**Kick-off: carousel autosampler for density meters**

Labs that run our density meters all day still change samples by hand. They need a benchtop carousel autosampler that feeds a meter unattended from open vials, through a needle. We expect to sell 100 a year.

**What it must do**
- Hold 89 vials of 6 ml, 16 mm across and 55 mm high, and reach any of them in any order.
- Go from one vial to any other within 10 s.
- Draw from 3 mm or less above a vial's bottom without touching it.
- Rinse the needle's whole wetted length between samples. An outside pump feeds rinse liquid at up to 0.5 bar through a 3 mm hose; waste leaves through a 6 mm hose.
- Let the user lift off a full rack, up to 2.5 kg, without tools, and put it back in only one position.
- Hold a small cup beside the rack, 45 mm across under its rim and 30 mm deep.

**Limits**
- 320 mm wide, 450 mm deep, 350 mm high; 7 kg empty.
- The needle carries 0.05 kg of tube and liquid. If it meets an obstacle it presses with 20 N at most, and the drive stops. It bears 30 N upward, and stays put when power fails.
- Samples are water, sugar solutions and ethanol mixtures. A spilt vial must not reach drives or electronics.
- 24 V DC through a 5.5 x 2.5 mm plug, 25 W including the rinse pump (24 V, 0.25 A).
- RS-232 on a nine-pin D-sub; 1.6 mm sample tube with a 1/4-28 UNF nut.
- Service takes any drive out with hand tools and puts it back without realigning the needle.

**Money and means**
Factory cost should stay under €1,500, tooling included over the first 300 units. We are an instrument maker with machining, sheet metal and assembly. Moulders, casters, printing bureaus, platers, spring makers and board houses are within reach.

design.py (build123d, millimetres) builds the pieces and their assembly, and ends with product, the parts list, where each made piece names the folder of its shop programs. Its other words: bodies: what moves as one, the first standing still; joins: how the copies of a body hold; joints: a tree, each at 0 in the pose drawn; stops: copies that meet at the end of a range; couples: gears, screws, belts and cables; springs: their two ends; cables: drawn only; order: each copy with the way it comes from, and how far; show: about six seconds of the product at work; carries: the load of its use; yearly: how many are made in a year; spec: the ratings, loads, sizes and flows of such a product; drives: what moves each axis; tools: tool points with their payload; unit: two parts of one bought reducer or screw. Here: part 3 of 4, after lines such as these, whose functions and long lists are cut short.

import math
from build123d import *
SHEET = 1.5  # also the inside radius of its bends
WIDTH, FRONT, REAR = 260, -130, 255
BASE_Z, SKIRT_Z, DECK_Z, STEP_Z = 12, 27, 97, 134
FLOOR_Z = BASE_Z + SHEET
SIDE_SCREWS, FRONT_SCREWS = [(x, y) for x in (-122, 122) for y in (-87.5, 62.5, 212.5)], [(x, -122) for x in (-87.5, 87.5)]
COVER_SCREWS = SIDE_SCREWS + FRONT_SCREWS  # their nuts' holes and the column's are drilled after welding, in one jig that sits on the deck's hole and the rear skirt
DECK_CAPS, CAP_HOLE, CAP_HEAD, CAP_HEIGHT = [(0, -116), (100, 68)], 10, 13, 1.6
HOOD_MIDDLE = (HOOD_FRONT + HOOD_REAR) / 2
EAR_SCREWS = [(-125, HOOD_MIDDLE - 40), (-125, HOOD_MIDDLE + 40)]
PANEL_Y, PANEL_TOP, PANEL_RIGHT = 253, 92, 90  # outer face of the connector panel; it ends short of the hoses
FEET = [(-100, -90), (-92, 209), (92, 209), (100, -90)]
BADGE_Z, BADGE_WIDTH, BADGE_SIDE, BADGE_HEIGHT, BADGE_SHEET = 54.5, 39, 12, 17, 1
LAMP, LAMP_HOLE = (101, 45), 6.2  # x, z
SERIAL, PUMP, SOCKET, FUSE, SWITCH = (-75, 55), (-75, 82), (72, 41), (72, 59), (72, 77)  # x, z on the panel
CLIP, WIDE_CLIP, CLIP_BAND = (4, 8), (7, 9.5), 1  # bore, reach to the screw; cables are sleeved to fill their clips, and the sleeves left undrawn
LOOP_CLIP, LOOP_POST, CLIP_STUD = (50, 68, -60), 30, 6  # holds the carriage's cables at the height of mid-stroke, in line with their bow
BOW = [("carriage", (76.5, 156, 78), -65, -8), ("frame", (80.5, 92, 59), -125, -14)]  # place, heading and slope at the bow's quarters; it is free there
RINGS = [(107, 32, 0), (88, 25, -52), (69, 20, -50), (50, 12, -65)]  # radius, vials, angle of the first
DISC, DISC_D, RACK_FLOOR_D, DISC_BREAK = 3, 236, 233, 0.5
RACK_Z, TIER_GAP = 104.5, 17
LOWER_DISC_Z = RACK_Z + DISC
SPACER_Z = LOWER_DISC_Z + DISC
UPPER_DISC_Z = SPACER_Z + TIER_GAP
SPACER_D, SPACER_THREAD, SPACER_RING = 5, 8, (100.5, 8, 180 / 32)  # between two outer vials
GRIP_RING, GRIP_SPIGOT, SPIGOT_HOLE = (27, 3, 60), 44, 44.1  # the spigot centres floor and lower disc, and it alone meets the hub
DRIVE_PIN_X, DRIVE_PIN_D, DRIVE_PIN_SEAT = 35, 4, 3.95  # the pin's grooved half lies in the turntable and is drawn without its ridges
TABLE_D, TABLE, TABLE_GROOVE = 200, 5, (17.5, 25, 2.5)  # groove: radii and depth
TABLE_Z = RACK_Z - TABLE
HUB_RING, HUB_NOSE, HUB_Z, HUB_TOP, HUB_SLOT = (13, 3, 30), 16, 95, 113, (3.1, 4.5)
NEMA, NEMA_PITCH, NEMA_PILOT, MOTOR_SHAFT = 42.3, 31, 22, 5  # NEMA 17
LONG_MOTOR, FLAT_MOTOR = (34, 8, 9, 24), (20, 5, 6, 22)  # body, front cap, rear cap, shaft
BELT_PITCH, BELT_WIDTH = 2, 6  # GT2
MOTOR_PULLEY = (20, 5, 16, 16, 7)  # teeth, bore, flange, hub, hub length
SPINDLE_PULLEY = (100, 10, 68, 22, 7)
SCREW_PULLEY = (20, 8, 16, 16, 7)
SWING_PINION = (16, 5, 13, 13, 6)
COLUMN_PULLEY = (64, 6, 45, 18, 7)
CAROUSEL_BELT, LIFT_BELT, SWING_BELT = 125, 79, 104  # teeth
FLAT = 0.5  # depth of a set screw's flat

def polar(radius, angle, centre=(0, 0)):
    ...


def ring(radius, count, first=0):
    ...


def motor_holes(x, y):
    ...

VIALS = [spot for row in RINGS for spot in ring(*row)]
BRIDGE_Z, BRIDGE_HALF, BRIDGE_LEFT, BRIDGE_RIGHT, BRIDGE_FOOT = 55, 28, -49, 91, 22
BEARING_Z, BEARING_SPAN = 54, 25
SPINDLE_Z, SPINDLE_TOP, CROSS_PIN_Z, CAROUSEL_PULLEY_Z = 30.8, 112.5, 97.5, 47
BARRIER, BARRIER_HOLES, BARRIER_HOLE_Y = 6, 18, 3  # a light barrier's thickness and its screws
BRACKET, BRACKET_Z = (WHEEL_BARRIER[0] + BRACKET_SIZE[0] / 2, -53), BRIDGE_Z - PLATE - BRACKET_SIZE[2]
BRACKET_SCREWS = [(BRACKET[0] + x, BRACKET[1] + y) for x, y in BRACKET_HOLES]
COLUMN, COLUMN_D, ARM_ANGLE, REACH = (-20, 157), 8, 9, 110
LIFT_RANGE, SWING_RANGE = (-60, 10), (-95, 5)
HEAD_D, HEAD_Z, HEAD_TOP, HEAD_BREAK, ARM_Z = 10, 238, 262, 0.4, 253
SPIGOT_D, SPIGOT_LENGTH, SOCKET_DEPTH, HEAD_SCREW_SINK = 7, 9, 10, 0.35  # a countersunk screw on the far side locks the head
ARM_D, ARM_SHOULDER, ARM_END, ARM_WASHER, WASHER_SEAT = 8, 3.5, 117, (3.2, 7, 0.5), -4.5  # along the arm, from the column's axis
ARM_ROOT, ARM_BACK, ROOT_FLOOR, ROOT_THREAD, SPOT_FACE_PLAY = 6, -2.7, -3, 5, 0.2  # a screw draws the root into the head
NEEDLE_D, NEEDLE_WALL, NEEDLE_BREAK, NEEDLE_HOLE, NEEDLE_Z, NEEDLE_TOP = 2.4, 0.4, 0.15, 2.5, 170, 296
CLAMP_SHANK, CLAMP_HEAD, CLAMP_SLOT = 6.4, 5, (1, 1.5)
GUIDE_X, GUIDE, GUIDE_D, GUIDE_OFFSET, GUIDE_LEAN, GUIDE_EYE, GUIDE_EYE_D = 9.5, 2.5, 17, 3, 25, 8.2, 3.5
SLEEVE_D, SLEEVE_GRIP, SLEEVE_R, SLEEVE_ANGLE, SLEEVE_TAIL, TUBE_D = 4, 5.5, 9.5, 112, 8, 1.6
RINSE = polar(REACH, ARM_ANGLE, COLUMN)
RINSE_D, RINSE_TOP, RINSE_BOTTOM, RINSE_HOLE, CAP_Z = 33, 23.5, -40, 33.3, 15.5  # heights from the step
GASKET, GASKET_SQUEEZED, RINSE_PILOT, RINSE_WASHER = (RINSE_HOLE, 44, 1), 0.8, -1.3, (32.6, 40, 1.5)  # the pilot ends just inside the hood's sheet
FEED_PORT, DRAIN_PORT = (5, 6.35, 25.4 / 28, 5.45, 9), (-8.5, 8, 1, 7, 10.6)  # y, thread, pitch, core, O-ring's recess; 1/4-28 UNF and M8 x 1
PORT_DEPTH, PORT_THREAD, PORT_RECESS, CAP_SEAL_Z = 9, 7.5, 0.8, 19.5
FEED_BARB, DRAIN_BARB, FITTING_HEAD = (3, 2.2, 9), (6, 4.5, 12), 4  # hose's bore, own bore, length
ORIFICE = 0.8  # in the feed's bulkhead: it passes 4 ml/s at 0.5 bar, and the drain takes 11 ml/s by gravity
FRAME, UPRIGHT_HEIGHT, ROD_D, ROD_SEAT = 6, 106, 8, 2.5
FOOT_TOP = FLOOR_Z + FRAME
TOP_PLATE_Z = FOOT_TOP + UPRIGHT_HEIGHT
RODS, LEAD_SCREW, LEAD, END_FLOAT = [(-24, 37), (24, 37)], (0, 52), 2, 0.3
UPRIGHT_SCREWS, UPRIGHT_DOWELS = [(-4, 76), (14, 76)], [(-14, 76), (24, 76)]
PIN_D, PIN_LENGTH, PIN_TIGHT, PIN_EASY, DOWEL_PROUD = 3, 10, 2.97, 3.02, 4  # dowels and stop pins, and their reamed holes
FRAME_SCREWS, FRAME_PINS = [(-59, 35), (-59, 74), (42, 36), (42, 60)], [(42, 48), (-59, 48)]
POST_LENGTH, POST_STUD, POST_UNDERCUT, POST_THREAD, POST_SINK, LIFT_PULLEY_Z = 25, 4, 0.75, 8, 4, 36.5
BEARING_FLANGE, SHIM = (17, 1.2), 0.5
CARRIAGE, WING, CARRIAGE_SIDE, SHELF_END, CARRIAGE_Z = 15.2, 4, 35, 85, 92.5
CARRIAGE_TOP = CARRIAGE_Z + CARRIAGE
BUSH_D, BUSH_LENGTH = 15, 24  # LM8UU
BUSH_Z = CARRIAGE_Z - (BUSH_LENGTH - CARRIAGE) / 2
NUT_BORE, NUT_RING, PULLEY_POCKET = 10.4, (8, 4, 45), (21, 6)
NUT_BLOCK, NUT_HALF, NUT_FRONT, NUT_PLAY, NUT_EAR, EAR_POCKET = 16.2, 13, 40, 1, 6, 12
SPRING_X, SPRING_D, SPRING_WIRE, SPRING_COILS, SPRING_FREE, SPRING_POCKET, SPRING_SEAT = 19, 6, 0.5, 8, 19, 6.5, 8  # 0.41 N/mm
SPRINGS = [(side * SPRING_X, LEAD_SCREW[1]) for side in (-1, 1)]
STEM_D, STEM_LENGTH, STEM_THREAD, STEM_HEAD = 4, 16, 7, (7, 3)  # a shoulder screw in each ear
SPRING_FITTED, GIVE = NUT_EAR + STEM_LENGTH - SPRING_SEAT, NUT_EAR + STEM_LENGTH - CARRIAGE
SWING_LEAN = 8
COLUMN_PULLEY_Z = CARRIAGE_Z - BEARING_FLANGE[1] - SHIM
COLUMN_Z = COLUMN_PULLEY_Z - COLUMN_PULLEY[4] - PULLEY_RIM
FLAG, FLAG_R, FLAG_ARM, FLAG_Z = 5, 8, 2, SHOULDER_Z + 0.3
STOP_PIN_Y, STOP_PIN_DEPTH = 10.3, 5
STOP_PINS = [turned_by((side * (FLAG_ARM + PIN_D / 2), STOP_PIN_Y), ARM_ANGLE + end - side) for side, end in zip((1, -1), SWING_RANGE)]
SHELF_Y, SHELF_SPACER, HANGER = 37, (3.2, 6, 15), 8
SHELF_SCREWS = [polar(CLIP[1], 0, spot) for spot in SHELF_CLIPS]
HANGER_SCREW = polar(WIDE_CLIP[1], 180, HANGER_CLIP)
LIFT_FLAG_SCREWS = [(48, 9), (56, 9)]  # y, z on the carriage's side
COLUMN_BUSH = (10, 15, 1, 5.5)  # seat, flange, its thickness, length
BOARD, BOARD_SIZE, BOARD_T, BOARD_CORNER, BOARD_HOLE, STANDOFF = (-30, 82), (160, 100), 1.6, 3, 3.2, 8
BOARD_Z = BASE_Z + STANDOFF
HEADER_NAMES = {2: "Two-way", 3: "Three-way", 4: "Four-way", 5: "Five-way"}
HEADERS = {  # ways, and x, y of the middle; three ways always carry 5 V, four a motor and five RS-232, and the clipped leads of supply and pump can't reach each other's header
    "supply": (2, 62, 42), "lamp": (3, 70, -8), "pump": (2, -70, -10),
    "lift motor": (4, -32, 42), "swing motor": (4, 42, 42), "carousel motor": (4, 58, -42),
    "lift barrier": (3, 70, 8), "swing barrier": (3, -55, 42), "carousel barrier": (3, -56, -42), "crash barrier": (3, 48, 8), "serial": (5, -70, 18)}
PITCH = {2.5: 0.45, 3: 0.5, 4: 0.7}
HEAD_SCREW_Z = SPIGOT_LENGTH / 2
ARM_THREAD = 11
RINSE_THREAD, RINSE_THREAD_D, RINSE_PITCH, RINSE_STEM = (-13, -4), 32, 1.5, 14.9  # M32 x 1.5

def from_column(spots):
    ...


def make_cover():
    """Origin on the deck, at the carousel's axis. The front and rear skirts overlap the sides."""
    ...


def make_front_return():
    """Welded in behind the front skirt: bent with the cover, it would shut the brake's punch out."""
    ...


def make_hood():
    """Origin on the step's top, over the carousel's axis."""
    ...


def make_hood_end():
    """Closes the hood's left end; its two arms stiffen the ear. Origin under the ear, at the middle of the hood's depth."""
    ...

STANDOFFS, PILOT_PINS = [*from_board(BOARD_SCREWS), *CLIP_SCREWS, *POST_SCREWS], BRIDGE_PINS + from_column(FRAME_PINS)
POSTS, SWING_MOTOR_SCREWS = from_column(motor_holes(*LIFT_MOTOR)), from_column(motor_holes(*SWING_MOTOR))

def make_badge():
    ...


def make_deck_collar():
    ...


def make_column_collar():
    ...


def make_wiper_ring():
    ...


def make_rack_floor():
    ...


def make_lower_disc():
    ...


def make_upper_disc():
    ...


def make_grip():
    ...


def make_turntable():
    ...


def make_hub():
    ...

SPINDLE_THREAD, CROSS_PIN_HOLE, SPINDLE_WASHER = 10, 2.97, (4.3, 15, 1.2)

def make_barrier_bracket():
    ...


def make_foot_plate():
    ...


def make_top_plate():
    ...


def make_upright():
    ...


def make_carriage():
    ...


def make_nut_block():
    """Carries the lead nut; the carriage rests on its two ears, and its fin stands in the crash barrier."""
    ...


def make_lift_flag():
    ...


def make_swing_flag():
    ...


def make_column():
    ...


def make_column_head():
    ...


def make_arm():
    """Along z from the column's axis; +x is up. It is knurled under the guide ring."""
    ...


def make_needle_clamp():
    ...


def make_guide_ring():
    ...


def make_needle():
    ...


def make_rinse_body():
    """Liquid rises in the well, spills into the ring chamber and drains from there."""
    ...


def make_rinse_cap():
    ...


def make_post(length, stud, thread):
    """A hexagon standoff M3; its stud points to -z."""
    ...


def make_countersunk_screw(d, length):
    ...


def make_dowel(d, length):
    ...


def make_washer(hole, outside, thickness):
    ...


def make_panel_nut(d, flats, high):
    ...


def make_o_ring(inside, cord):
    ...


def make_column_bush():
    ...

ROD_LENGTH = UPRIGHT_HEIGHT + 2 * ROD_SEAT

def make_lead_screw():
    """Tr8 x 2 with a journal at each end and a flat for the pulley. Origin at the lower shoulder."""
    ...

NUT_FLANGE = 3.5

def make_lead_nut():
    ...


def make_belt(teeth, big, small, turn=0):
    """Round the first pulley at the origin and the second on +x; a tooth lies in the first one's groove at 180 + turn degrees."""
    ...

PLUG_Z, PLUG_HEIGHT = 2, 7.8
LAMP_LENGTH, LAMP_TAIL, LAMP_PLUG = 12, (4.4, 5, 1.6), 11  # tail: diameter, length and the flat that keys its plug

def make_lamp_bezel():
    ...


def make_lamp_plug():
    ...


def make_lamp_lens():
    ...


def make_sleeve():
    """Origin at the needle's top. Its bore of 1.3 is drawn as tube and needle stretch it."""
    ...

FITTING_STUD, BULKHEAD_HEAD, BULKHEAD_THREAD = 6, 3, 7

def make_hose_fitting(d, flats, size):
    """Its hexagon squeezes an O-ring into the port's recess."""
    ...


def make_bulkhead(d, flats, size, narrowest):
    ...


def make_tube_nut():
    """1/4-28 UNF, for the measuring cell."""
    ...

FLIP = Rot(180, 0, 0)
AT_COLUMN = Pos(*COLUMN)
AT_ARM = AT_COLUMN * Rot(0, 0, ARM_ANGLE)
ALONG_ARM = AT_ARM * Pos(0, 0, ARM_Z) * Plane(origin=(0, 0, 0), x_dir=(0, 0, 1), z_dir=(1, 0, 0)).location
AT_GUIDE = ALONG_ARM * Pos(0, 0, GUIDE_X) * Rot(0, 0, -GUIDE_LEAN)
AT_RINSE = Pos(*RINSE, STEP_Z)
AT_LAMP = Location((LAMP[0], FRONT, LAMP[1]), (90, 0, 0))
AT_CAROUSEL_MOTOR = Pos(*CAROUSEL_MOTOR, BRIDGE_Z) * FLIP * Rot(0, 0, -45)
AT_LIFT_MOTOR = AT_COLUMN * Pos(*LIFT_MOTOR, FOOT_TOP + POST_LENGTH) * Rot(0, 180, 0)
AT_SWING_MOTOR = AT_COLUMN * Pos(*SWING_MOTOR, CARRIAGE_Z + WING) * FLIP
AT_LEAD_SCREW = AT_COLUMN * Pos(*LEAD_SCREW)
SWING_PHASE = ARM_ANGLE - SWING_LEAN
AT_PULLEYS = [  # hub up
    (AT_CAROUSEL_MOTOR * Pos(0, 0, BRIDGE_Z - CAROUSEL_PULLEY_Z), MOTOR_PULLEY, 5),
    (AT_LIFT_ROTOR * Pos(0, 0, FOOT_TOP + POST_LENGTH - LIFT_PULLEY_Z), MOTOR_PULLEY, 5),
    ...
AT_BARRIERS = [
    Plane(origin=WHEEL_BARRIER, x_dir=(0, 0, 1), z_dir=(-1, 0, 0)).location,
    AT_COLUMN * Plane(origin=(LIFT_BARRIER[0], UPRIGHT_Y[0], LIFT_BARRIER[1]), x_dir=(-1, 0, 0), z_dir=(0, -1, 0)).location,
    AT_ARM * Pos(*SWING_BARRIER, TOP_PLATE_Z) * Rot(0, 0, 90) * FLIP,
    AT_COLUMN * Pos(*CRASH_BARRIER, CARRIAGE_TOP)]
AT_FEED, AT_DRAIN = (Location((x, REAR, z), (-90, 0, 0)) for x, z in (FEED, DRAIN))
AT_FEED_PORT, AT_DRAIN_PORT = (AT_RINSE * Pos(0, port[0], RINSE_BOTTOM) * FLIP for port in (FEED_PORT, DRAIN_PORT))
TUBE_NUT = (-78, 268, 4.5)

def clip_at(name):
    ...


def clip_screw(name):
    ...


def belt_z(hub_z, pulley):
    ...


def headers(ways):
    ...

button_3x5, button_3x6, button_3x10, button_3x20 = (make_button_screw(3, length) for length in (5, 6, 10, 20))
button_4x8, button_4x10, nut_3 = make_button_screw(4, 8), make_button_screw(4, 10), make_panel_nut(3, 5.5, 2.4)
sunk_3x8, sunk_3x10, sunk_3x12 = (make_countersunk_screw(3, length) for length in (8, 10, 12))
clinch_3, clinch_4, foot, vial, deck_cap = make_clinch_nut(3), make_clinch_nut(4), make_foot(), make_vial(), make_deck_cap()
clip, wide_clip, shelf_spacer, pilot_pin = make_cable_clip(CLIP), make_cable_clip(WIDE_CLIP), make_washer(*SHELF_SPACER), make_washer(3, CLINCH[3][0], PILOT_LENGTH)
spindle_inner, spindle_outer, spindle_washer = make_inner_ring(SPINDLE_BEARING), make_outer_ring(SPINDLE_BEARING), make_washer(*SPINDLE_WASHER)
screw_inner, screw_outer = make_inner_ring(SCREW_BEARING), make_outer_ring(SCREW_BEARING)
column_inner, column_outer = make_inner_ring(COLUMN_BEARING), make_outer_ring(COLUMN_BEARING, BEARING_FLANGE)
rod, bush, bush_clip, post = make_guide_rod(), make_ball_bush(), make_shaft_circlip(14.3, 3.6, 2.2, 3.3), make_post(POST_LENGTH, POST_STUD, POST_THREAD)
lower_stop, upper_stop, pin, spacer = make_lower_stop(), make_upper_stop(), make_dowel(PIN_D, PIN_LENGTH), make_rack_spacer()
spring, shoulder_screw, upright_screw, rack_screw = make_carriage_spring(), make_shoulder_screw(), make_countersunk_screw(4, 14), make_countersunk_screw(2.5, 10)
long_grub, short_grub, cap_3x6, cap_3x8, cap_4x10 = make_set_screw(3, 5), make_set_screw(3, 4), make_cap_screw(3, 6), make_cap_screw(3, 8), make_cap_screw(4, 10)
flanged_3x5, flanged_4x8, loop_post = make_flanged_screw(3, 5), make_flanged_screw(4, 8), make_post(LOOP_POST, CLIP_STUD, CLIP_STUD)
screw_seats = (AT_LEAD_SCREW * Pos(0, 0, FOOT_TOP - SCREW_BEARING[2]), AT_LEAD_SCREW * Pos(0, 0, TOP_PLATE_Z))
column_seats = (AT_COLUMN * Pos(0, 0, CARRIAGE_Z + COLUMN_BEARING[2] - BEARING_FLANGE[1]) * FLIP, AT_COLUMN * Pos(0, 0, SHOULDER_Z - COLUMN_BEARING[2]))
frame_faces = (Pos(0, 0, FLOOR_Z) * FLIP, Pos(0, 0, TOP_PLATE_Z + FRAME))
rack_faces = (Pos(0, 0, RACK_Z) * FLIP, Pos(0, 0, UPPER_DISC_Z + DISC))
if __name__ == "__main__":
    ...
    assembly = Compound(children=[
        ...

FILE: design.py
        Pos(0, 0, SPINDLE_Z - SHEET) * FLIP * spindle_washer,  # Spindle washer-1
        Pos(0, 0, SPINDLE_Z - SHEET - SPINDLE_WASHER[2]) * FLIP * button_4x10,  # Spindle screw-1
        Pos(*BRACKET, BRACKET_Z) * make_barrier_bracket(),  # Barrier bracket-1
        *[Pos(x, y, BRIDGE_Z) * sunk_3x8 for x, y in BRACKET_SCREWS],  # Bracket screw

        AT_COLUMN * Pos(0, 0, FLOOR_Z) * make_foot_plate(),  # Foot plate-1
        *[Pos(x, y, BASE_Z) * FLIP * button_4x8 for x, y in from_column(FRAME_SCREWS)],  # Frame screw
        AT_COLUMN * Pos(0, 0, FOOT_TOP) * make_upright(),  # Upright-1
        AT_COLUMN * Pos(0, 0, TOP_PLATE_Z) * make_top_plate(),  # Top plate-1
        *[Pos(x, y) * face * upright_screw for face in frame_faces for x, y in from_column(UPRIGHT_SCREWS)],  # Upright screw
        *[Pos(x, y, z) * pin for z in (FOOT_TOP - DOWEL_PROUD, TOP_PLATE_Z + DOWEL_PROUD - PIN_LENGTH) for x, y in from_column(UPRIGHT_DOWELS)],  # Upright dowel
        *[Pos(x, y, FOOT_TOP - ROD_SEAT) * rod for x, y in from_column(RODS)],  # Guide rod
        *[Pos(x, y) * face * sunk_3x10 for face in frame_faces for x, y in from_column(RODS)],  # Rod screw
        *[Pos(x, y, FOOT_TOP) * lower_stop for x, y in from_column(RODS)],  # Lower stop
        *[Pos(x, y, BUSH_Z + BUSH_LENGTH) * upper_stop for x, y in from_column(RODS)],  # Upper stop
        *[place * screw_inner for place in screw_seats],  # Lead screw bearing inner
        *[place * screw_outer for place in screw_seats],  # Lead screw bearing outer
        AT_LEAD_SCREW * Pos(0, 0, FOOT_TOP) * make_lead_screw(),  # Lead screw-1
        *[Pos(x, y, FOOT_TOP + POST_LENGTH) * FLIP * post for x, y in POSTS],  # Motor post
        *[Pos(x, y, FLOOR_Z + POST_SINK) * FLIP * cap_3x8 for x, y in POSTS],  # Post screw
        AT_LEAD_SCREW * Pos(0, 0, belt_z(LIFT_PULLEY_Z, SCREW_PULLEY)) * Rot(0, 0, 180) * make_belt(LIFT_BELT, SCREW_PULLEY, MOTOR_PULLEY),  # Lift belt-1
        AT_COLUMN * Pos(0, 0, TOP_PLATE_Z + FRAME - COLUMN_BUSH[2]) * make_column_bush(),  # Column bush-1

        AT_COLUMN * Pos(0, 0, CARRIAGE_Z) * make_carriage(),  # Carriage-1
        *[Pos(x, y, BUSH_Z) * bush for x, y in from_column(RODS)],  # Ball bush

        *[Pos(x, y, z) * bush_clip for z in (CARRIAGE_Z - 1, CARRIAGE_TOP) for x, y in from_column(RODS)],  # Bush circlip
        AT_COLUMN * Pos(0, 0, CARRIAGE_Z) * make_nut_block(),  # Nut block-1
        AT_LEAD_SCREW * Pos(0, 0, CARRIAGE_Z + NUT_BLOCK) * make_lead_nut(),  # Lead nut-1
        *[AT_LEAD_SCREW * Pos(x, y, CARRIAGE_Z + NUT_BLOCK + NUT_FLANGE) * button_3x10 for x, y in ring(*NUT_RING)],  # Nut screw
        *[Pos(x, y, CARRIAGE_Z + SPRING_SEAT) * spring for x, y in from_column(SPRINGS)],  # Carriage spring
        *[Pos(x, y, CARRIAGE_Z + NUT_EAR) * shoulder_screw for x, y in from_column(SPRINGS)],  # Shoulder screw
        *[place * column_inner for place in column_seats],  # Column bearing inner
        *[place * column_outer for place in column_seats],  # Column bearing outer
        *[Pos(x, y, CARRIAGE_TOP - STOP_PIN_DEPTH) * pin for x, y in from_column(STOP_PINS)],  # Stop pin
        AT_COLUMN * Plane.YZ.offset(CARRIAGE_SIDE).location * Pos(0, CARRIAGE_Z) * make_lift_flag(),  # Lift flag-1
        *[AT_COLUMN * Location((CARRIAGE_SIDE + SHEET, y, CARRIAGE_Z + z), (0, 90, 0)) * button_3x6 for y, z in LIFT_FLAG_SCREWS],  # Flag screw
        *[Pos(x, y, CARRIAGE_Z) * FLIP * cap_3x8 for x, y in SWING_MOTOR_SCREWS],  # Swing motor screw
        *[Pos(x, y, CARRIAGE_Z + WING) * shelf_spacer for x, y in from_column(SHELF_SCREWS)],  # Shelf spacer
        *[clip_screw(name) * button_3x20 for name in ("swing motor", "crash barrier")],  # Shelf screw
        AT_COLUMN * Pos(*HANGER_SCREW, CARRIAGE_Z) * FLIP * make_post(HANGER, CLIP_STUD, CLIP_STUD),  # Hanger post-1
        AT_COLUMN * Pos(0, 0, belt_z(COLUMN_PULLEY_Z, COLUMN_PULLEY)) * Rot(0, 0, SWING_LEAN) * make_belt(SWING_BELT, COLUMN_PULLEY, SWING_PINION, SWING_PHASE),  # Swing belt-1
        AT_ARM * Pos(0, 0, COLUMN_Z) * make_column(),  # Column-1
        AT_COLUMN * Pos(0, 0, COLUMN_PULLEY_Z) * make_washer(6.1, 8.5, SHIM),  # Shim-1
        AT_ARM * Pos(0, 0, FLAG_Z) * make_swing_flag(),  # Swing flag-1
        AT_ARM * Location((FLAT - COLUMN_D / 2 - 4, 0, FLAG_Z + FLAG / 2), (0, -90, 0)) * short_grub,  # Short set screw-5

        Pos(0, 0, DECK_Z) * make_cover(),  # Cover-1
        Pos(0, 0, SKIRT_Z) * make_front_return(),  # Front return-1
        *[Pos(x, y, DECK_Z) * deck_cap for x, y in DECK_CAPS],  # Deck cap
        *[Pos(x, y, SKIRT_Z + SHEET) * clinch_3 for x, y in COVER_SCREWS],  # Cover nut
        *[Pos(x, y, SKIRT_Z - SHEET) * FLIP * flanged_3x5 for x, y in COVER_SCREWS],  # Cover screw
        Pos(0, 0, STEP_Z) * make_hood(),  # Hood-1
        Pos(0, HOOD_MIDDLE, STEP_Z - SHEET) * make_hood_end(),  # Hood end-1
        *[Pos(x, y, STEP_Z - 2 * SHEET) * FLIP * clinch_3 for x, y in EAR_SCREWS],  # Ear nut
        *[Pos(x, y, STEP_Z) * button_3x5 for x, y in EAR_SCREWS],  # Ear screw
        Location((0, FRONT, BADGE_Z), (90, 0, 0)) * make_badge(),  # Badge-1
        AT_LAMP * make_lamp_bezel(),  # Lamp bezel-1
        AT_LAMP * make_lamp_lens(),  # Lamp lens-1
        AT_LAMP * Pos(0, 0, -SHEET - 2) * make_panel_nut(6, 8, 2),  # Lamp nut-1
        AT_LAMP * Pos(0, 0, -LAMP_LENGTH) * make_lamp_plug(),  # Lamp plug-1
        Pos(0, 0, DECK_Z) * make_deck_collar(),  # Deck collar-1
        AT_COLUMN * Pos(0, 0, STEP_Z) * make_column_collar(),  # Column collar-1
        AT_COLUMN * Pos(0, 0, STEP_Z) * make_wiper_ring(),  # Wiper ring-1
        AT_RINSE * make_rinse_body(),  # Rinse body-1
        AT_RINSE * make_washer(*GASKET),  # Rinse gasket-1
        AT_RINSE * Pos(0, 0, -SHEET) * FLIP * make_washer(*RINSE_WASHER),  # Rinse washer-1
        AT_RINSE * Pos(0, 0, -SHEET - RINSE_WASHER[2] - 7) * make_panel_nut(RINSE_THREAD_D, 36, 7),  # Rinse nut-1
        AT_RINSE * Pos(0, 0, CAP_SEAL_Z) * make_o_ring(30.5, 1.5),  # Cap seal-1
        AT_RINSE * Pos(0, 0, CAP_Z) * make_rinse_cap(),  # Rinse cap-1
        AT_FEED_PORT * make_hose_fitting(FEED_PORT[1], 10, FEED_BARB),  # Hose fitting-1
        AT_FEED_PORT * Pos(0, 0, -PORT_RECESS / 2) * make_o_ring(6, 1),  # Feed seal-1
        AT_DRAIN_PORT * make_hose_fitting(DRAIN_PORT[1], 12, DRAIN_BARB),  # Drain fitting-1
        AT_DRAIN_PORT * Pos(0, 0, -PORT_RECESS / 2) * make_o_ring(8, 1),  # Drain seal-1
        AT_FEED * make_bulkhead(8, 11, FEED_BARB, ORIFICE),  # Bulkhead-1
        AT_FEED * Pos(0, 0, -SHEET - 2.5) * make_panel_nut(8, 11, 2.5),  # Bulkhead nut-1
        AT_DRAIN * make_bulkhead(12, 15, DRAIN_BARB, DRAIN_BARB[1]),  # Drain bulkhead-1
        AT_DRAIN * Pos(0, 0, -SHEET - 2.5) * make_panel_nut(12, 15, 2.5),  # Drain nut-1

        AT_ARM * Pos(0, 0, HEAD_Z) * make_column_head(),  # Column head-1
        AT_ARM * Location((0, HEAD_D / 2 - HEAD_SCREW_SINK, HEAD_Z + HEAD_SCREW_Z), (-90, 0, 0)) * make_countersunk_screw(2.5, 6),  # Head screw-1
        ALONG_ARM * make_arm(),  # Arm-1
        ALONG_ARM * Pos(0, 0, WASHER_SEAT) * FLIP * make_washer(*ARM_WASHER),  # Arm washer-1
        ALONG_ARM * Pos(0, 0, WASHER_SEAT - ARM_WASHER[2]) * FLIP * button_3x6,  # Arm screw-1
        AT_GUIDE * Pos(GUIDE_OFFSET, 0) * make_guide_ring(),  # Guide ring-1
        Pos(*RINSE, NEEDLE_Z) * make_needle(),  # Needle-1
        ALONG_ARM * Pos(0, 0, REACH + NEEDLE_D / 2 + CLAMP_SHANK) * Rot(0, 0, 90) * make_needle_clamp(),  # Needle clamp-1
        AT_ARM * Pos(REACH, 0, NEEDLE_TOP) * make_sleeve(),  # Sleeve-1
        Location(TUBE_NUT, (0, -90, 0)) * make_tube_nut(),  # Tube nut-1

        Pos(0, 0, HUB_Z) * make_hub(),  # Hub-1
        Pos(0, 0, HUB_TOP) * spindle_washer,  # Spindle washer-2
        Pos(0, 0, HUB_TOP + SPINDLE_WASHER[2]) * button_4x10,  # Spindle screw-2
        Pos(0, 0, TABLE_Z) * make_turntable(),  # Turntable-1
        *[Pos(x, y, TABLE_Z) * FLIP * sunk_3x12 for x, y in ring(*HUB_RING)],  # Turntable screw
        Pos(DRIVE_PIN_X, 0, TABLE_Z) * make_dowel(DRIVE_PIN_D, TABLE + DISC),  # Drive pin-1
        Pos(0, 0, RACK_Z) * make_rack_floor(),  # Rack floor-1
        Pos(0, 0, LOWER_DISC_Z) * make_lower_disc(),  # Lower disc-1
        Pos(0, 0, UPPER_DISC_Z) * make_upper_disc(),  # Upper disc-1
        Pos(0, 0, SPACER_Z) * make_grip(),  # Grip-1
        *[Pos(x, y, SPACER_Z) * spacer for x, y in ring(*SPACER_RING)],  # Rack spacer
        *[Pos(x, y) * face * rack_screw for face in rack_faces for x, y in ring(*SPACER_RING)],  # Rack screw
        *[Pos(x, y) * face * sunk_3x12 for face in rack_faces for x, y in ring(*GRIP_RING)],  # Grip screw
        *[Pos(x, y, LOWER_DISC_Z) * vial for x, y in VIALS],  # Vial
    ])


# ================================================================ product
def copies(name, first, last=None):
    return [f"{name}-{k}" for k in (range(first, last + 1) if last else range(1, first + 1))]


def one(*names):
    return [f"{name}-1" for name in names]


def made(material, finish, **more):
    return {"material": material, "finish": finish, **more}


def bought(name, finish=None, material=None, grams=None, **more):
    return {key: value for key, value in {"bought": name, "finish": finish, "material": material, "grams": grams, **more}.items() if value is not None}


def thread(male, d, pitch, start, end):
    return {"male": male, "d": d, "pitch": pitch, "from": list(start), "to": list(end)}


def along_z(male, d, pitch, z0, z1, x=0, y=0):
    return [thread(male, d, pitch, (x, y, z0), (x, y, z1))]


def motor_pieces(name, title, grams):
    holes = [t for x, y in motor_holes(0, 0) for t in along_z(False, 3, 0.5, 0, -4.5, x, y)]
    return {f"{name} case": bought(title, "aluminium", "die-cast aluminium", grams[0], threads=holes),
            f"{name} stator": bought(title, "black paint", "laminated steel", grams[1]),
            f"{name} shaft": bought(title, "ground steel", "stainless steel 303", 4)}


def pulley_piece(pulley, grams):
    teeth, hole, _, hub, length = pulley
    holes = [thread(False, 3, 0.5, (a * hole / 2, b * hole / 2, length / 2), (a * hub / 2, b * hub / 2, length / 2)) for a, b in ((1, 0), (0, 1))]
    return bought(f"timing pulley GT2, {teeth} teeth, 6 mm belt, bore {hole}", "aluminium", "aluminium 6061", grams, threads=holes)


def belt_piece(teeth):
    return bought(f"timing belt round-tooth 2 mm, 6 wide, endless, {teeth * BELT_PITCH} long, {teeth} teeth", "black rubber", "rubber", 0.015 * teeth, flexible=True)


def nut_piece(d, pitch, high, grams, material="brass", finish="nickel"):
    return bought(f"thin panel nut M{d}x{pitch}", finish, material, grams, threads=along_z(False, d, pitch, 0, high))


def post_piece(length, stud, depth):
    return bought(f"male-female hexagon standoff M3 x {length} + {stud}, 5.5 across flats, brass", "nickel", "brass", round(0.22 * length, 1),
                  threads=along_z(True, 3, 0.5, -POST_UNDERCUT, -stud) + along_z(False, 3, 0.5, length, length - depth))


def stainless(name):
    return bought(name, "stainless steel", "stainless steel 304")


CASE_PAINT, BEIGE, WHITE = "#e4e5e0 paint", "#c2b49a plastic", "#f4f4f6 plastic"
ALUMINIUM, SHEET_ALUMINIUM, STEEL, ACETAL = "aluminium 6061-T6", "aluminium 5052-H32", "steel DC01", "acetal (POM)"
LEAD_SCREW_SET = "lead screw Tr8 x 2, 116 long, ends machined, with flanged nut"
LAMP_UNIT = "panel indicator lamp 6 mm, green LED with series resistor, 5 V 10 mA"

PIECES = {
    "Cover": made(SHEET_ALUMINIUM, CASE_PAINT), "Hood": made(SHEET_ALUMINIUM, CASE_PAINT), "Hood end": made(SHEET_ALUMINIUM, CASE_PAINT),
    "Front return": made(SHEET_ALUMINIUM, CASE_PAINT), "Base": made(STEEL, CASE_PAINT), "Badge": made(SHEET_ALUMINIUM, "aluminium"),
    "Deck collar": made("PVC", WHITE), "Column collar": made("PVC", WHITE), "Wiper ring": made("PTFE", WHITE),
    "Rack floor": made("PP", BEIGE), "Lower disc": made("PP", BEIGE), "Upper disc": made("PP", BEIGE), "Grip": made("PP", BEIGE),
    "Rack spacer": made("stainless steel 303", "stainless steel"), "Turntable": made(ACETAL, "black plastic"), "Hub": made(ALUMINIUM, "aluminium"),
    "Bridge": made(STEEL, "zinc steel"), "Spindle housing": made(ALUMINIUM, "aluminium"), "Bearing spacer": made(ALUMINIUM, "aluminium"),
    "Spindle": made("stainless steel 303", "stainless steel"), "Index wheel": made(STEEL, "zinc steel"), "Barrier bracket": made(ALUMINIUM, "aluminium"),
    "Foot plate": made(ALUMINIUM, "aluminium"), "Top plate": made(ALUMINIUM, "aluminium"), "Upright": made(ALUMINIUM, "aluminium"),
    "Carriage": made(ALUMINIUM, "aluminium"), "Nut block": made(ALUMINIUM, "aluminium"), "Swing flag": made(ALUMINIUM, "aluminium"),
    "Carriage spring": made("stainless steel 304", "stainless steel"),
    "Lower stop": made(ACETAL, WHITE), "Upper stop": made(ACETAL, WHITE), "Lift flag": made(STEEL, "zinc steel"),
    "Column": made("stainless steel 316", "stainless steel"), "Column head": made("stainless steel 303", "stainless steel"),
    "Arm": made("aluminium 7075-T6", "#b5a594 anodised aluminium"), "Needle clamp": made(ACETAL, WHITE, threads=along_z(True, 4, 0.7, -CLAMP_SHANK, -1.2)),
    "Guide ring": made(ACETAL, WHITE), "Needle": made("stainless steel 316", "stainless steel"),
    "Rinse body": made("PTFE", WHITE), "Rinse cap": made("PTFE", WHITE), "Control board": made("FR4", "green plastic"),
}
PIECES["Arm"]["threads"] = along_z(False, 4, 0.7, ARM_END, ARM_END - ARM_THREAD) + along_z(False, 3, 0.5, ARM_BACK, ARM_BACK + ROOT_THREAD)
PIECES["Rinse body"]["threads"] = along_z(True, RINSE_THREAD_D, RINSE_PITCH, *RINSE_THREAD)
for name, piece in PIECES.items():
    piece["folder"] = name.lower().replace(" ", "_")
PIECES |= {
    **{name: stainless("ISO7380 M3x6") for name in ("Clip screw", "Board screw", "Flag screw", "Arm screw")},
    "Ear screw": stainless("ISO7380 M3x5"),
    **{name: bought(f"flanged button head screw ISO 7380-2 M{d}x{length}", "stainless steel", "stainless steel 304", grams, threads=along_z(True, d, PITCH[d], 0, -length))
       for name, d, length, grams in (("Cover screw", 3, 5, 0.55), ("Bridge screw", 4, 8, 1.4))},
    **{name: stainless("ISO7380 M3x10") for name in ("Barrier screw", "Nut screw")},
    **{name: stainless("ISO7380 M4x8") for name in ("Foot screw", "Frame screw")},
    **{name: stainless("ISO10642 M3x12") for name in ("Turntable screw", "Grip screw")},
    "Spindle screw": stainless("ISO7380 M4x10"), "Housing screw": stainless("ISO4762 M4x10"), "Carousel motor screw": stainless("ISO4762 M3x6"),
    "Swing motor screw": stainless("ISO4762 M3x8"), "Post screw": stainless("ISO4762 M3x8"), "Upright screw": stainless("ISO10642 M4x14"),
    "Rod screw": stainless("ISO10642 M3x10"), "Bracket screw": stainless("ISO10642 M3x8"), "Shelf screw": stainless("ISO7380 M3x20"),
    **{name: bought(f"countersunk screw ISO 14581 M2.5x{length}", "stainless steel", "stainless steel 316", 0.04 * length, threads=along_z(True, 2.5, 0.45, -1.1, -length))
       for name, length in (("Rack screw", 10), ("Head screw", 6))},
    "Long set screw": bought("ISO4026 M3x5"), "Short set screw": bought("ISO4026 M3x4"), "Arm washer": stainless("ISO7089 M3"), "Jack nut": stainless("ISO4032 M3"),
    "Foot nut": bought("CLINCH M4"), "Bridge nut": bought("CLINCH M4"), "Cover nut": bought("CLINCH M3"), "Ear nut": bought("CLINCH M3"), "Standoff": bought("STANDOFF M3x8"),
    "Cross pin": stainless("ISO2338 3x14"),
    **{name: bought("hardened dowel pin 3 m6 x 10, steel, ISO 8734", "ground steel", "hardened steel, 60 HRC", 0.55) for name in ("Stop pin", "Upright dowel")},
    "Drive pin": bought("half-length taper grooved pin 4 x 8, ISO 8745", "stainless steel", "stainless steel 303", 0.8),
    "Pilot pin": bought("STANDOFF M3x6"),
    "Shoulder screw": bought("shoulder screw 4 x 16, M3, 12.9", "blackened steel", "alloy steel 12.9", 2.7, threads=along_z(True, 3, 0.5, 0, -STEM_THREAD)),
    "Motor post": post_piece(POST_LENGTH, POST_STUD, POST_THREAD), "Loop post": post_piece(LOOP_POST, CLIP_STUD, CLIP_STUD), "Hanger post": post_piece(HANGER, CLIP_STUD, CLIP_STUD),
    "Deck cap": bought("hole plug 10 mm, domed head 13, panel 0.8 to 3.2", WHITE, "pa66", 0.44),
    "Shelf spacer": bought("aluminium round spacer M3 x 15, plain, outside 6", "aluminium", "aluminium", 0.8),
    "Spindle washer": bought("large washer M4, 15 x 1.2", "stainless steel", "stainless steel 304", 1.5),
    "Shim": bought("shim ring 6 x 8.5 x 0.5", "steel", "steel", 0.1),
    "Spindle circlip": bought("shaft circlip DIN 471 10 x 1, groove 9.6 x 1.1", "blackened spring steel", "spring steel", 0.4),
    "Bush circlip": bought("shaft circlip DIN 471 15 x 1, groove 14.3 x 1.1", "blackened spring steel", "spring steel", 0.7),
    "Housing circlip": bought("bore circlip DIN 472 26 x 1.2, groove 27.2 x 1.3", "blackened spring steel", "spring steel", 1.6),
    "Cap seal": bought("ORING 30.5x1.5", "black rubber", "rubber FKM"),
    "Feed seal": bought("ORING 6x1", "black rubber", "rubber FKM"), "Drain seal": bought("ORING 8x1", "black rubber", "rubber FKM"),
    "Rinse gasket": bought("flat gasket 33.3 x 44 x 1, FKM", "black rubber", "rubber FKM", 1.2),
    "Foot": bought("rubber foot 20 x 12 with moulded-in washer, screw hole M4, 9 kg", "black rubber", "rubber", 4),
    "Cable clip": bought("nylon P-clip 4 mm, 8 wide, M3", "black plastic", "pa6", 0.4), "Wide clip": bought("nylon P-clip 7 mm, 8 wide, M3", "black plastic", "pa6", 0.5),
    **{f"Spindle bearing {ring_name}": bought("BEARING 6000") for ring_name in ("inner", "outer")},
    **{f"Lead screw bearing {ring_name}": bought("BEARING 625") for ring_name in ("inner", "outer")},
    **{f"Column bearing {ring_name}": bought("stainless flanged ball bearing SF696-2Z, 6 x 15 x 5", "ground steel", "stainless steel 420", grams) for ring_name, grams in (("inner", 1.3), ("outer", 3))},
    "Ball bush": bought("stainless linear ball bush 8 x 15 x 24, 274 N", "ground steel", "stainless steel 420", 16),
    "Column bush": bought("flanged plain bush 8 x 10 x 5.5, flange 15, plastic", "dark grey plastic", "filled pa6 with solid lubricant", 0.4),
    "Guide rod": bought("precision shaft 8 h6 x 111, hardened and ground, both ends tapped M3", "ground steel", "stainless steel 420", 43,
                        threads=along_z(False, 3, 0.5, 0, 9) + along_z(False, 3, 0.5, ROD_LENGTH, ROD_LENGTH - 9)),
    "Lead screw": bought(LEAD_SCREW_SET, "rolled steel", "stainless steel 304", 36), "Lead nut": bought(LEAD_SCREW_SET, "white plastic", ACETAL, 2.5),
    **motor_pieces("Motor", "NEMA stepper motor 17, 42 x 34, D shaft 5, 0.26 N m, 1.3 A", (53, 163)),
    **motor_pieces("Swing motor", "NEMA stepper motor 17, 42 x 20, D shaft 5, 0.14 N m, 1 A", (34, 92)),
    "Motor pulley": pulley_piece(MOTOR_PULLEY, 6), "Spindle pulley": pulley_piece(SPINDLE_PULLEY, 80), "Column pulley": pulley_piece(COLUMN_PULLEY, 35),
    "Lead screw pulley": pulley_piece(SCREW_PULLEY, 5), "Swing motor pulley": pulley_piece(SWING_PINION, 3.5),
    "Carousel belt": belt_piece(CAROUSEL_BELT), "Lift belt": belt_piece(LIFT_BELT), "Swing belt": belt_piece(SWING_BELT),
    "Light barrier": bought("slotted optical sensor, 6 mm slot, 5 V 15 mA, NPN, dark-on, with cable", "black plastic", "pbt", 3),
    **{f"{word} header": bought(f"board header JST XH, {ways} ways, 3 A", "white plastic", "pa66", 0.15 * ways) for ways, word in HEADER_NAMES.items()},
    **{f"{word} plug": bought(f"crimp plug JST XH, {ways} ways, 3 A", "white plastic", "pa66", 0.12 * ways) for ways, word in HEADER_NAMES.items()},
    "Supply socket": bought("round DC power inlet, 2.5 mm pin, threaded body M12x1, 24 V 5 A", "black plastic", "pa6, glass-filled", 2.6, threads=along_z(True, 12, 1, 0, -14)),
    "Fuse holder": bought("panel fuse holder 5 x 20, M12, with fuse T 1.25 A", "black plastic", "pa66", 5, threads=along_z(True, 12, 1, 0, -10)),
    "Panel nut": nut_piece(12, 1, 2, 1), "Pump nut": nut_piece(10, 0.75, 2, 0.8),
    "Pump socket": bought("circular connector M8 A, 3 pins, panel, front mount, 60 V, 3 A", "nickel", "brass, nickel plated", 6, threads=along_z(True, 10, 0.75, 0, -12)),
    "Power switch": bought("rectangular rocker switch 21 x 15, cut-out 19.2 x 13, 1-pole, 6 A", "black plastic", "pa66", 3.7),
    "Serial socket": bought("D-sub socket, 9 ways, solder cups", "nickel", "steel", 6),
    "Jack screw": bought("D-sub jack screw M3", "nickel", "brass", 0.9, threads=along_z(True, 3, 0.5, 0, -5)),
    "Lamp bezel": bought(LAMP_UNIT, "chrome", "brass", 2, threads=along_z(True, 6, 0.75, 0, -LAMP_LENGTH)), "Lamp lens": bought(LAMP_UNIT, "#1e6b4e plastic", "pc", 0.1),
    "Lamp nut": nut_piece(6, 0.75, 2, 0.4), "Lamp plug": bought("keyed push-on plug, 2 ways, 1 A", "black plastic", "pa66", 0.4),
    "Bulkhead": bought("bulkhead union M8x1 for 3 mm hose, with 0.8 mm orifice, PVDF", "white plastic", "PVDF", 1.2, threads=along_z(True, 8, 1, 0, -BULKHEAD_THREAD)),
    "Drain bulkhead": bought("bulkhead union M12x1 for 6 mm hose, PVDF", "white plastic", "PVDF", 2.8, threads=along_z(True, 12, 1, 0, -BULKHEAD_THREAD)),
    "Drain nut": nut_piece(12, 1, 2.5, 0.4, "PVDF", "white plastic"),
    "Bulkhead nut": nut_piece(8, 1, 2.5, 0.3, "PVDF", "white plastic"), "Rinse nut": nut_piece(RINSE_THREAD_D, RINSE_PITCH, 7, 2.6, "pa6", "grey plastic"),
    "Rinse washer": bought("flat washer for an M32 gland, 40 x 1.5", "white plastic", "pa6", 0.7),
    "Hose fitting": bought("hose barb fitting 1/4-28 UNF for 3 mm hose, PVDF", "white plastic", "PVDF", 0.9, threads=along_z(True, *FEED_PORT[1:3], 0, -FITTING_STUD)),
    "Drain fitting": bought("hose barb fitting M8x1 for 6 mm hose, PVDF", "white plastic", "PVDF", 1.4, threads=along_z(True, *DRAIN_PORT[1:3], 0, -FITTING_STUD)),
    "Tube nut": bought("flangeless tube plug 1/4-28 UNF for 1.6 mm tube, PEEK", WHITE, "PEEK", 1),
    "Sleeve": bought("pump hose 4 x 1.35, 32 long", "#e6d5a8 plastic", "TPE", 0.4, tube=SLEEVE_D),
    "Vial": bought("sample vial 16 x 55, 6 ml", "clear", "PP", 2),
}


def lead(body, corners, radius):
    """Points of a cable that runs straight from corner to corner and rounds each by the radius."""
    spots = [Vector(p) for p in corners]
    ways = [(b - a).normalized() for a, b in zip(spots, spots[1:])]
    points = [(spots[0], ways[0])]
    for spot, before, after in zip(spots[1:], ways, ways[1:]):
        back = radius * math.tan(math.radians(before.get_angle(after)) / 2)
        points += [(spot - before * back, before), (spot + after * back, after)]
    points.append((spots[-1], ways[-1]))
    return [[body, list(spot), list(way)] for spot, way in points]


def point(place, x=0, y=0, z=0):
    return tuple((place * Pos(x, y, z)).position)


def way(place, x=0, y=0, z=0):
    return list(Vector(point(place, x, y, z)) - place.position)


def into_plug(name, height):
    """The last two corners of a cable that comes down into its plug."""
    _, x, y = HEADERS[name]
    return [(BOARD[0] + x, BOARD[1] + y, z) for z in (height, BOARD_Z + BOARD_T + PLUG_Z + PLUG_HEIGHT)]


def through_clip(name, before, after, aside=0):
    place, hole, _ = clip_at(name)
    return [point(place, aside, along, CLIP_BAND + hole / 2) for along in (before, after)]


def clip_height(name):
    return through_clip(name, 0, 0)[0][2]


def motor_lead(place, motor, out=0):
    return point(place, 0, -NEMA / 2 - out, 2 - motor[0])


def barrier_lead(k, out=0):
    return point(AT_BARRIERS[k], 0, -out, BARRIER / 2)


def terminal(spot, depth, x=0, z=0):
    return spot[0] + x, PANEL_Y - depth, spot[1] + z


def cable(d, finish, *runs):
    return {"d": d, "finish": finish, "through": [spot for run in runs for spot in run]}


def supply_wire(finish, start, aside, behind, ahead, height, pin):
    """From the rear panel along the floor, outside the rinse port and the carriage's bow, up beside the board and down into its plug."""
    rear, (x, y, z) = through_clip("right rear", -behind, 0, aside)[0], through_clip("right front", 0, ahead, aside)[1]
    rise = BOARD[0] + BOARD_SIZE[0] / 2 + 5
    return cable(1.8, finish, lead("frame", [*start, rear, (x, y, z), (rise, y, z), (rise, y, height), *[(u + pin, v, w) for u, v, w in into_plug("supply", height)]], 6))


def carriage_cable(d, finish, start, clip, behind, aside, beyond, end):
    """Half a turn about the shelf's rear edge, fast to the carriage; then a free bow ahead of it, which leans up and down with the stroke."""
    turn = [through_clip(clip, 0, behind)[1], *through_clip("hanger", behind, -4, aside)]
    bow = [[body, [*polar(aside, heading - 90, spot), spot[2]], way(Rot(0, 0, heading) * Rot(0, -slope, 0), 1)] for body, spot, heading, slope in BOW]
    return cable(d, finish, lead("carriage", start + turn, 3 * d), bow, lead("frame", [*through_clip("loop", 4, -beyond, -aside), *end], 3 * d))


def rinse_hose(d, port, bulkhead, barb_length, fall):
    """Down from its port and straight back to its bulkhead; it falls all the way."""
    start, (x, y, z) = point(port, z=FITTING_HEAD + barb_length), point(bulkhead, z=-BULKHEAD_THREAD - barb_length)
    return cable(d, "clear", lead("frame", [start, (*start[:2], z + fall), (x, y - 12, z), (x, y, z)], 3 * d))


def put(names, source=None, travel=30, **more):
    return {"put": names, **({"from": list(source), "travel": travel} if source else {}), **more}


def each(names, source, travel=30):
    return [put([name], source, travel) for name in names]


ABOVE, BELOW, BEHIND, AHEAD, LEFT, RIGHT = (0, 0, 1), (0, 0, -1), (0, 1, 0), (0, -1, 0), (-1, 0, 0), (1, 0, 0)
ARM_OUT, ARM_IN = way(AT_ARM, 1), way(AT_ARM, -1)
PULLEYS = ["Motor pulley-1", "Motor pulley-2", *one("Spindle pulley", "Column pulley", "Lead screw pulley", "Swing motor pulley")]
SET_SCREWS = dict(zip(PULLEYS, zip(*[iter(copies("Long set screw", 8) + copies("Short set screw", 4))] * 2)))
LOCKED = SET_SCREWS | {"Spindle-1": copies("Spindle screw", 2), "Swing flag-1": ["Short set screw-5"], "Column-1": ["Head screw-1"], "Arm-1": ["Arm screw-1"],
                      "Nut block-1": copies("Shoulder screw", 2)}


def with_pulley(k):
    return [PULLEYS[k], *SET_SCREWS[PULLEYS[k]]]


def fit_pulley(k, source=BELOW):
    place, (on_flat, on_round) = AT_PULLEYS[k][0], SET_SCREWS[PULLEYS[k]]
    return [put([PULLEYS[k]], source), put([on_flat], way(place, 0, 1), 10), put([on_round], way(place, 1), 10)]


def bearing(name, k):
    return [f"{name} bearing inner-{k}", f"{name} bearing outer-{k}"]


def motor(name, k):
    return [f"{name} {part}-{k}" for part in ("case", "stator", "shaft")]


def over_ring(row):
    """Swing and carousel angles that bring the needle over a vial of that ring."""
    radius, count, first = row
    distance = math.hypot(*COLUMN)
    arm = math.degrees(math.atan2(-COLUMN[1], -COLUMN[0]) + math.acos((distance ** 2 + REACH ** 2 - radius ** 2) / (2 * distance * REACH)))
    x, y = polar(REACH, arm, COLUMN)
    return arm - ARM_ANGLE, (math.degrees(math.atan2(y, x)) - first) % (360 / count)


def dip(seconds):
    return [{"move": {"lift": LIFT_RANGE[0]}, "seconds": seconds}, {"move": {"lift": 0}, "seconds": seconds}]


HEADER_COPIES = [name for ways, word in HEADER_NAMES.items() for name in copies(f"{word} header", len(headers(ways)))]
PLUG_COPIES = [name.replace("header", "plug") for name in HEADER_COPIES]
RACK = [*one("Rack floor", "Lower disc", "Upper disc", "Grip"), *copies("Rack spacer", 8), *copies("Rack screw", 16), *copies("Grip screw", 6)]
VIAL_COPIES = copies("Vial", len(VIALS))
SIDE_NUTS, FRONT_NUTS = copies("Cover nut", len(SIDE_SCREWS)), copies("Cover nut", len(SIDE_SCREWS) + 1, len(COVER_SCREWS))
GUIDE_EYE_AT = point(AT_GUIDE, GUIDE_EYE, 0, GUIDE / 2)
AT_SLEEVE = AT_ARM * Pos(REACH, 0, NEEDLE_TOP)
(OUTER_SWING, OUTER_TURN), (INNER_SWING, INNER_TURN) = over_ring(RINGS[0]), over_ring(RINGS[-1])

product = {
    "name": "Carousel autosampler",
    "yearly": 100,
    "pieces": PIECES,

    "bodies": {
        "frame": ["Base-1"],
        "carousel": [*one("Spindle", "Spindle circlip", "Cross pin", "Index wheel", "Hub", "Turntable", "Drive pin"), *with_pulley(2),
                     *copies("Spindle bearing inner", 2), *copies("Spindle screw", 2), *copies("Spindle washer", 2), *copies("Turntable screw", 3), *RACK, *VIAL_COPIES],
        "carousel rotor": ["Motor shaft-1", *with_pulley(0)],
        "lead screw": ["Lead screw-1", *copies("Lead screw bearing inner", 2), *with_pulley(4)],
        "lift rotor": ["Motor shaft-2", *with_pulley(1)],
        "nut": [*one("Nut block", "Lead nut"), *copies("Nut screw", 4), *copies("Shoulder screw", 2), *copies("Carriage spring", 2)],
        "carriage": [*one("Carriage", "Lift flag", "Swing motor case", "Swing motor stator", "Swing belt", "Hanger post"), "Light barrier-4", *copies("Barrier screw", 7, 8),
                     *copies("Ball bush", 2), *copies("Bush circlip", 4), *copies("Column bearing outer", 2), *copies("Stop pin", 2), *copies("Flag screw", 2),
                     *copies("Swing motor screw", 4), *copies("Upper stop", 2), *copies("Shelf spacer", 2), *copies("Shelf screw", 2), *copies("Cable clip", 6, 7),
                     "Wide clip-5", "Clip screw-10"],
        "arm": [*one("Column", "Shim", "Swing flag", "Column head", "Head screw", "Arm", "Arm washer", "Arm screw", "Guide ring", "Needle", "Needle clamp", "Sleeve"),
                "Short set screw-5", *copies("Column bearing inner", 2), *with_pulley(3)],
        "swing rotor": ["Swing motor shaft-1", *with_pulley(5)],
    },
    "joins": [
        ["Hood-1", "Cover-1", "weld"], ["Hood end-1", "Cover-1", "weld"], ["Hood end-1", "Hood-1", "weld"],  # TIG all round, ground flush like the corner seams
        ["Front return-1", "Cover-1", "weld"],
        *[[name, "Base-1", "press"] for name in copies("Foot nut", len(FEET)) + copies("Standoff", len(STANDOFFS)) + copies("Pilot pin", len(PILOT_PINS))],
        *[[name, "Cover-1", "press"] for name in SIDE_NUTS], *[[name, "Front return-1", "press"] for name in FRONT_NUTS],
        *[[name, "Hood end-1", "press"] for name in copies("Ear nut", 2)],
        *[[name, "Bridge-1", "press"] for name in copies("Bridge nut", 4)],
        ["Badge-1", "Cover-1", "glue"], ["Deck collar-1", "Cover-1", "glue"], ["Column collar-1", "Hood-1", "glue"],
        ["Power switch-1", "Base-1", "snap"], *[[name, "Cover-1", "snap"] for name in copies("Deck cap", len(DECK_CAPS))],
        ["Lamp plug-1", "Lamp bezel-1", "press"],  # held by its contacts, and pulled off to free the cover
        ["Lamp lens-1", "Lamp bezel-1", "press"],  # the lamp comes as one piece
        ["Rinse cap-1", "Cap seal-1", "press"],  # it slides over the O-ring and is pulled off by hand
        *[[name, "Control board-1", "solder"] for name in HEADER_COPIES],
        *[[a, b, "press"] for a, b in zip(PLUG_COPIES, HEADER_COPIES)],  # held by their contacts and a friction latch
        # These rings are push fits; shoulders, flanges, circlips and the column's pulley hold the rings lengthwise
        *[[f"Spindle bearing {side}-{k}", seat, "press"] for k in (1, 2) for side, seat in (("inner", "Spindle-1"), ("outer", "Spindle housing-1"))],
        *[[name, "Column-1", "press"] for name in copies("Column bearing inner", 2)],
        *[[name, "Lead screw-1", "press"] for name in copies("Lead screw bearing inner", 2)],

        *[[name, "Carriage-1", "press"] for name in copies("Column bearing outer", 2)],
        ["Lead screw bearing outer-1", "Foot plate-1", "press"], ["Lead screw bearing outer-2", "Top plate-1", "press"], ["Column bush-1", "Top plate-1", "press"],
        *[[f"Lower stop-{k}", "Foot plate-1", "rests"] for k in (1, 2)], *[[f"Upper stop-{k}", f"Ball bush-{k}", "rests"] for k in (1, 2)],
        *[[name, "Carriage-1", "press"] for name in copies("Stop pin", 2)], *[[name, "Upright-1", "press"] for name in copies("Upright dowel", 4)],
        ["Spindle circlip-1", "Spindle-1", "snap"], ["Housing circlip-1", "Spindle housing-1", "snap"],
        *[[f"Bush circlip-{k + 1}", f"Ball bush-{k % 2 + 1}", "snap"] for k in range(4)],
        *[[screw, seat, "glue"] for seat, screws in LOCKED.items() for screw in screws],  # thread locker, which a key undoes
        ["Cross pin-1", "Spindle-1", "press"], ["Drive pin-1", "Turntable-1", "press"],
        ["Guide ring-1", "Arm-1", "press"],
        ["Sleeve-1", "Needle-1", "press"],  # the soft hose is stretched over the needle by hand
        ["Rack floor-1", "Turntable-1", "rests"],
        *[[name, "Rack floor-1", "rests"] for name in VIAL_COPIES],
    ],
    "joints": [
        {"name": "carousel", "type": "hinge", "on": "frame", "moves": "carousel", "at": [0, 0, BEARING_Z + BEARING_SPAN], "axis": [0, 0, 1]},
        {"name": "lift", "type": "slide", "on": "frame", "moves": "nut", "at": list(point(AT_LEAD_SCREW, z=CARRIAGE_TOP)), "axis": [0, 0, 1], "range": list(LIFT_RANGE)},
        {"name": "give", "type": "slide", "on": "nut", "moves": "carriage", "at": list(point(AT_LEAD_SCREW, z=CARRIAGE_TOP)), "axis": [0, 0, 1], "range": [0, GIVE]},
        {"name": "swing", "type": "hinge", "on": "carriage", "moves": "arm", "at": [*COLUMN, CARRIAGE_TOP], "axis": [0, 0, 1], "range": list(SWING_RANGE)},
        {"name": "carousel rotor", "type": "hinge", "on": "frame", "moves": "carousel rotor", "at": list(point(AT_CAROUSEL_MOTOR)), "axis": [0, 0, 1]},
        {"name": "lead screw", "type": "hinge", "on": "frame", "moves": "lead screw", "at": list(point(AT_LEAD_SCREW, z=FOOT_TOP)), "axis": [0, 0, 1]},
        {"name": "lift rotor", "type": "hinge", "on": "frame", "moves": "lift rotor", "at": list(point(AT_LIFT_MOTOR)), "axis": [0, 0, 1]},
        {"name": "swing rotor", "type": "hinge", "on": "carriage", "moves": "swing rotor", "at": list(point(AT_SWING_MOTOR)), "axis": [0, 0, 1]},
    ],
    # The swing's flag meets its stop pins one degree beyond each end of the range.
    "stops": [{"joint": "lift", "at": LIFT_RANGE[0], "between": ["Ball bush-1", "Lower stop-1"]},
              {"joint": "lift", "at": LIFT_RANGE[1], "between": ["Upper stop-1", "Top plate-1"]},
              {"joint": "give", "at": 0, "between": ["Carriage-1", "Nut block-1"]}, {"joint": "give", "at": GIVE, "between": ["Carriage-1", "Shoulder screw-1"]}],
    "springs": [{"copy": name, "from": ["carriage", [x, y, CARRIAGE_Z + SPRING_SEAT]], "to": ["nut", [x, y, CARRIAGE_Z + SPRING_SEAT + SPRING_FITTED]]}
                for name, (x, y) in zip(copies("Carriage spring", 2), from_column(SPRINGS))],
    "couples": [
        {"follows": "carousel rotor", "drive": "carousel", "between": ["Motor pulley-1", "Spindle pulley-1"], "belt": "Carousel belt-1", "ratio": SPINDLE_PULLEY[0] / MOTOR_PULLEY[0]},
        {"follows": "lead screw", "drive": "lift", "ratio": -360 / LEAD, "between": ["Lead screw-1", "Lead nut-1"], "unit": True},
        {"follows": "lift rotor", "drive": "lead screw", "between": ["Motor pulley-2", "Lead screw pulley-1"], "belt": "Lift belt-1", "ratio": SCREW_PULLEY[0] / MOTOR_PULLEY[0]},
        {"follows": "swing rotor", "drive": "swing", "between": ["Swing motor pulley-1", "Column pulley-1"], "belt": "Swing belt-1", "ratio": COLUMN_PULLEY[0] / SWING_PINION[0]},
    ],
    "drives": [
        {"joint": "carousel", "by": ["Motor case-1", "Motor shaft-1"], "rated": 0.5, "peak": 0.8, "speed": 45},  # 0.24 N m x 5 at rest, two thirds of it running
        {"joint": "lift", "by": ["Motor case-2", "Motor shaft-2"], "rated": 30, "peak": 80, "speed": 30},  # 0.085 N m, 900 rpm, on a screw that passes 30% and locks itself
        {"joint": "swing", "by": ["Swing motor case-1", "Swing motor shaft-1"], "rated": 0.28, "peak": 0.45, "speed": 45},  # 0.14 N m x 4 at rest, four fifths of it running
    ],
    # The needle's payload is a tube full of liquid with its drag; the rack's is 89 vials of a dense liquid, with a margin.
    "tools": [{"on": "Needle-1", "at": [*RINSE, NEEDLE_Z], "payload_kg": 0.05}, {"on": "Rack floor-1", "at": [0, 0, LOWER_DISC_Z], "payload_kg": 2.5}],
    "carries": [{"on": ["Rack floor-1"], "newtons": 25}],
    # 24 V 2.5 A from an outside adapter: socket, slow 1.25 A fuse, switch, then the board's supply plug. The switch cuts all drives.
    # 24 V rail: three TMC2226 choppers, for the carousel motor (1.2 A a phase), the lift motor (0.54 A) and the swing motor (1 A), each on a four-core cable.
    # The same rail is switched to the pump socket (0.25 A, two cores), for an outside peristaltic pump that fills the rinse well and shuts its hose at rest.
    # 5 V 1 A rail from the board's converter: controller, memory, RS-232 (three cores), lamp (two cores), and four light barriers (three cores, one input each).
    # Three barriers give home. The crash barrier, or a break in its cable, also bars the lift's downward steps through a gate of its own.
    # There is no brake, encoder, fan or stop button.
    "cables": [
        cable(1.8, "red plastic", lead("frame", [terminal(SOCKET, 18.5), terminal(SOCKET, 34), terminal(FUSE, 34, z=-2.5), terminal(FUSE, 27, z=-2.5)], 6)),
        cable(1.8, "red plastic", lead("frame", [terminal(FUSE, 27, z=2.5), terminal(FUSE, 34, z=2.5), terminal(SWITCH, 34), terminal(SWITCH, 20)], 6)),
        supply_wire("red plastic", [terminal(SWITCH, 20, 7), terminal(SWITCH, 36, 7), (*terminal(SWITCH, 36, 7)[:2], clip_height("right rear"))], 0.3, 22, 20, 42, 1.25),
        supply_wire("black plastic", [terminal(SOCKET, 18.5, z=-4), terminal(SOCKET, 28, z=-4)], 2.3, 14, 16, 46, -1.25),
        cable(3.5, "grey plastic", lead("frame", [motor_lead(AT_CAROUSEL_MOTOR, LONG_MOTOR), motor_lead(AT_CAROUSEL_MOTOR, LONG_MOTOR, 19), *into_plug("carousel motor", 60)], 12)),
        cable(3.5, "grey plastic", lead("frame", [motor_lead(AT_LIFT_MOTOR, LONG_MOTOR), motor_lead(AT_LIFT_MOTOR, LONG_MOTOR, 8), *through_clip("lift motor", -13, 14),
                                                  *into_plug("lift motor", clip_height("lift motor"))], 12)),
        # The carriage's two cables are of the fine-stranded kind for constant flexing, which bears a radius of 7.5 diameters.
        # They are marked for a free length of 140 and 144, +-3, between the two wide clips; the bow's radius then stays over 35 through the whole stroke.
        carriage_cable(3.5, "grey plastic", [motor_lead(AT_SWING_MOTOR, FLAT_MOTOR)], "swing motor", 16, 1.5, 24,
                       [(28, 108, clip_height("loop")), *into_plug("swing motor", clip_height("loop"))]),
        carriage_cable(2.4, "black plastic", [barrier_lead(3), barrier_lead(3, 7.3), through_clip("crash barrier", -18, 0)[0]], "crash barrier", 21, -1.8, 33,
                       into_plug("crash barrier", clip_height("loop"))),
        cable(2.4, "black plastic", lead("frame", [barrier_lead(0), barrier_lead(0, 22), *through_clip("carousel barrier", 19, -14), (-86, -38, 30), *into_plug("carousel barrier", 46)], 9)),
        cable(2.4, "black plastic", lead("frame", [barrier_lead(1), barrier_lead(1, 12), (40, 228, 124.5), *through_clip("lift barrier", -18, 48), through_clip("right rear", -12, 0, -2)[0],
                                                   through_clip("right front", 0, 25, -2)[1], (58, 110, 24.5), (58, 110, 45), *into_plug("lift barrier", 45)], 8)),
        cable(2.4, "black plastic", lead("frame", [barrier_lead(2), barrier_lead(2, 26), *through_clip("swing barrier", -16, 13), (-72, 137, 46), *into_plug("swing barrier", 46)], 8)),
        cable(2.7, "grey plastic", lead("frame", [terminal(SERIAL, 8), terminal(SERIAL, 18), (-104.5, 235, 55), *through_clip("left", 30, -20, 1.5), *into_plug("serial", 50)], 9)),
        cable(2.7, "grey plastic", lead("frame", [terminal(PUMP, 15), terminal(PUMP, 25), (-108, 228, PUMP[1]), *through_clip("left", 20, -20, -1.8), (-108, 118, 44), *into_plug("pump", 44)], 9)),
        # The lamp's lead lies in a loop that lets the cover be lifted and its plug be pulled.
        cable(2.4, "green plastic", lead("frame", [point(AT_LAMP, z=-LAMP_LENGTH - LAMP_PLUG), *[(x, y, LAMP[1]) for x, y in ((LAMP[0], -96), (45, -96), (45, -76), (LAMP[0], -76), (LAMP[0], 30))],
                                                   *through_clip("lamp", 20, -14), (72, 74, 44), *into_plug("lamp", 44)], 9)),
        rinse_hose(5, AT_FEED_PORT, AT_FEED, FEED_BARB[2], 0), rinse_hose(8, AT_DRAIN_PORT, AT_DRAIN, DRAIN_BARB[2], 6),
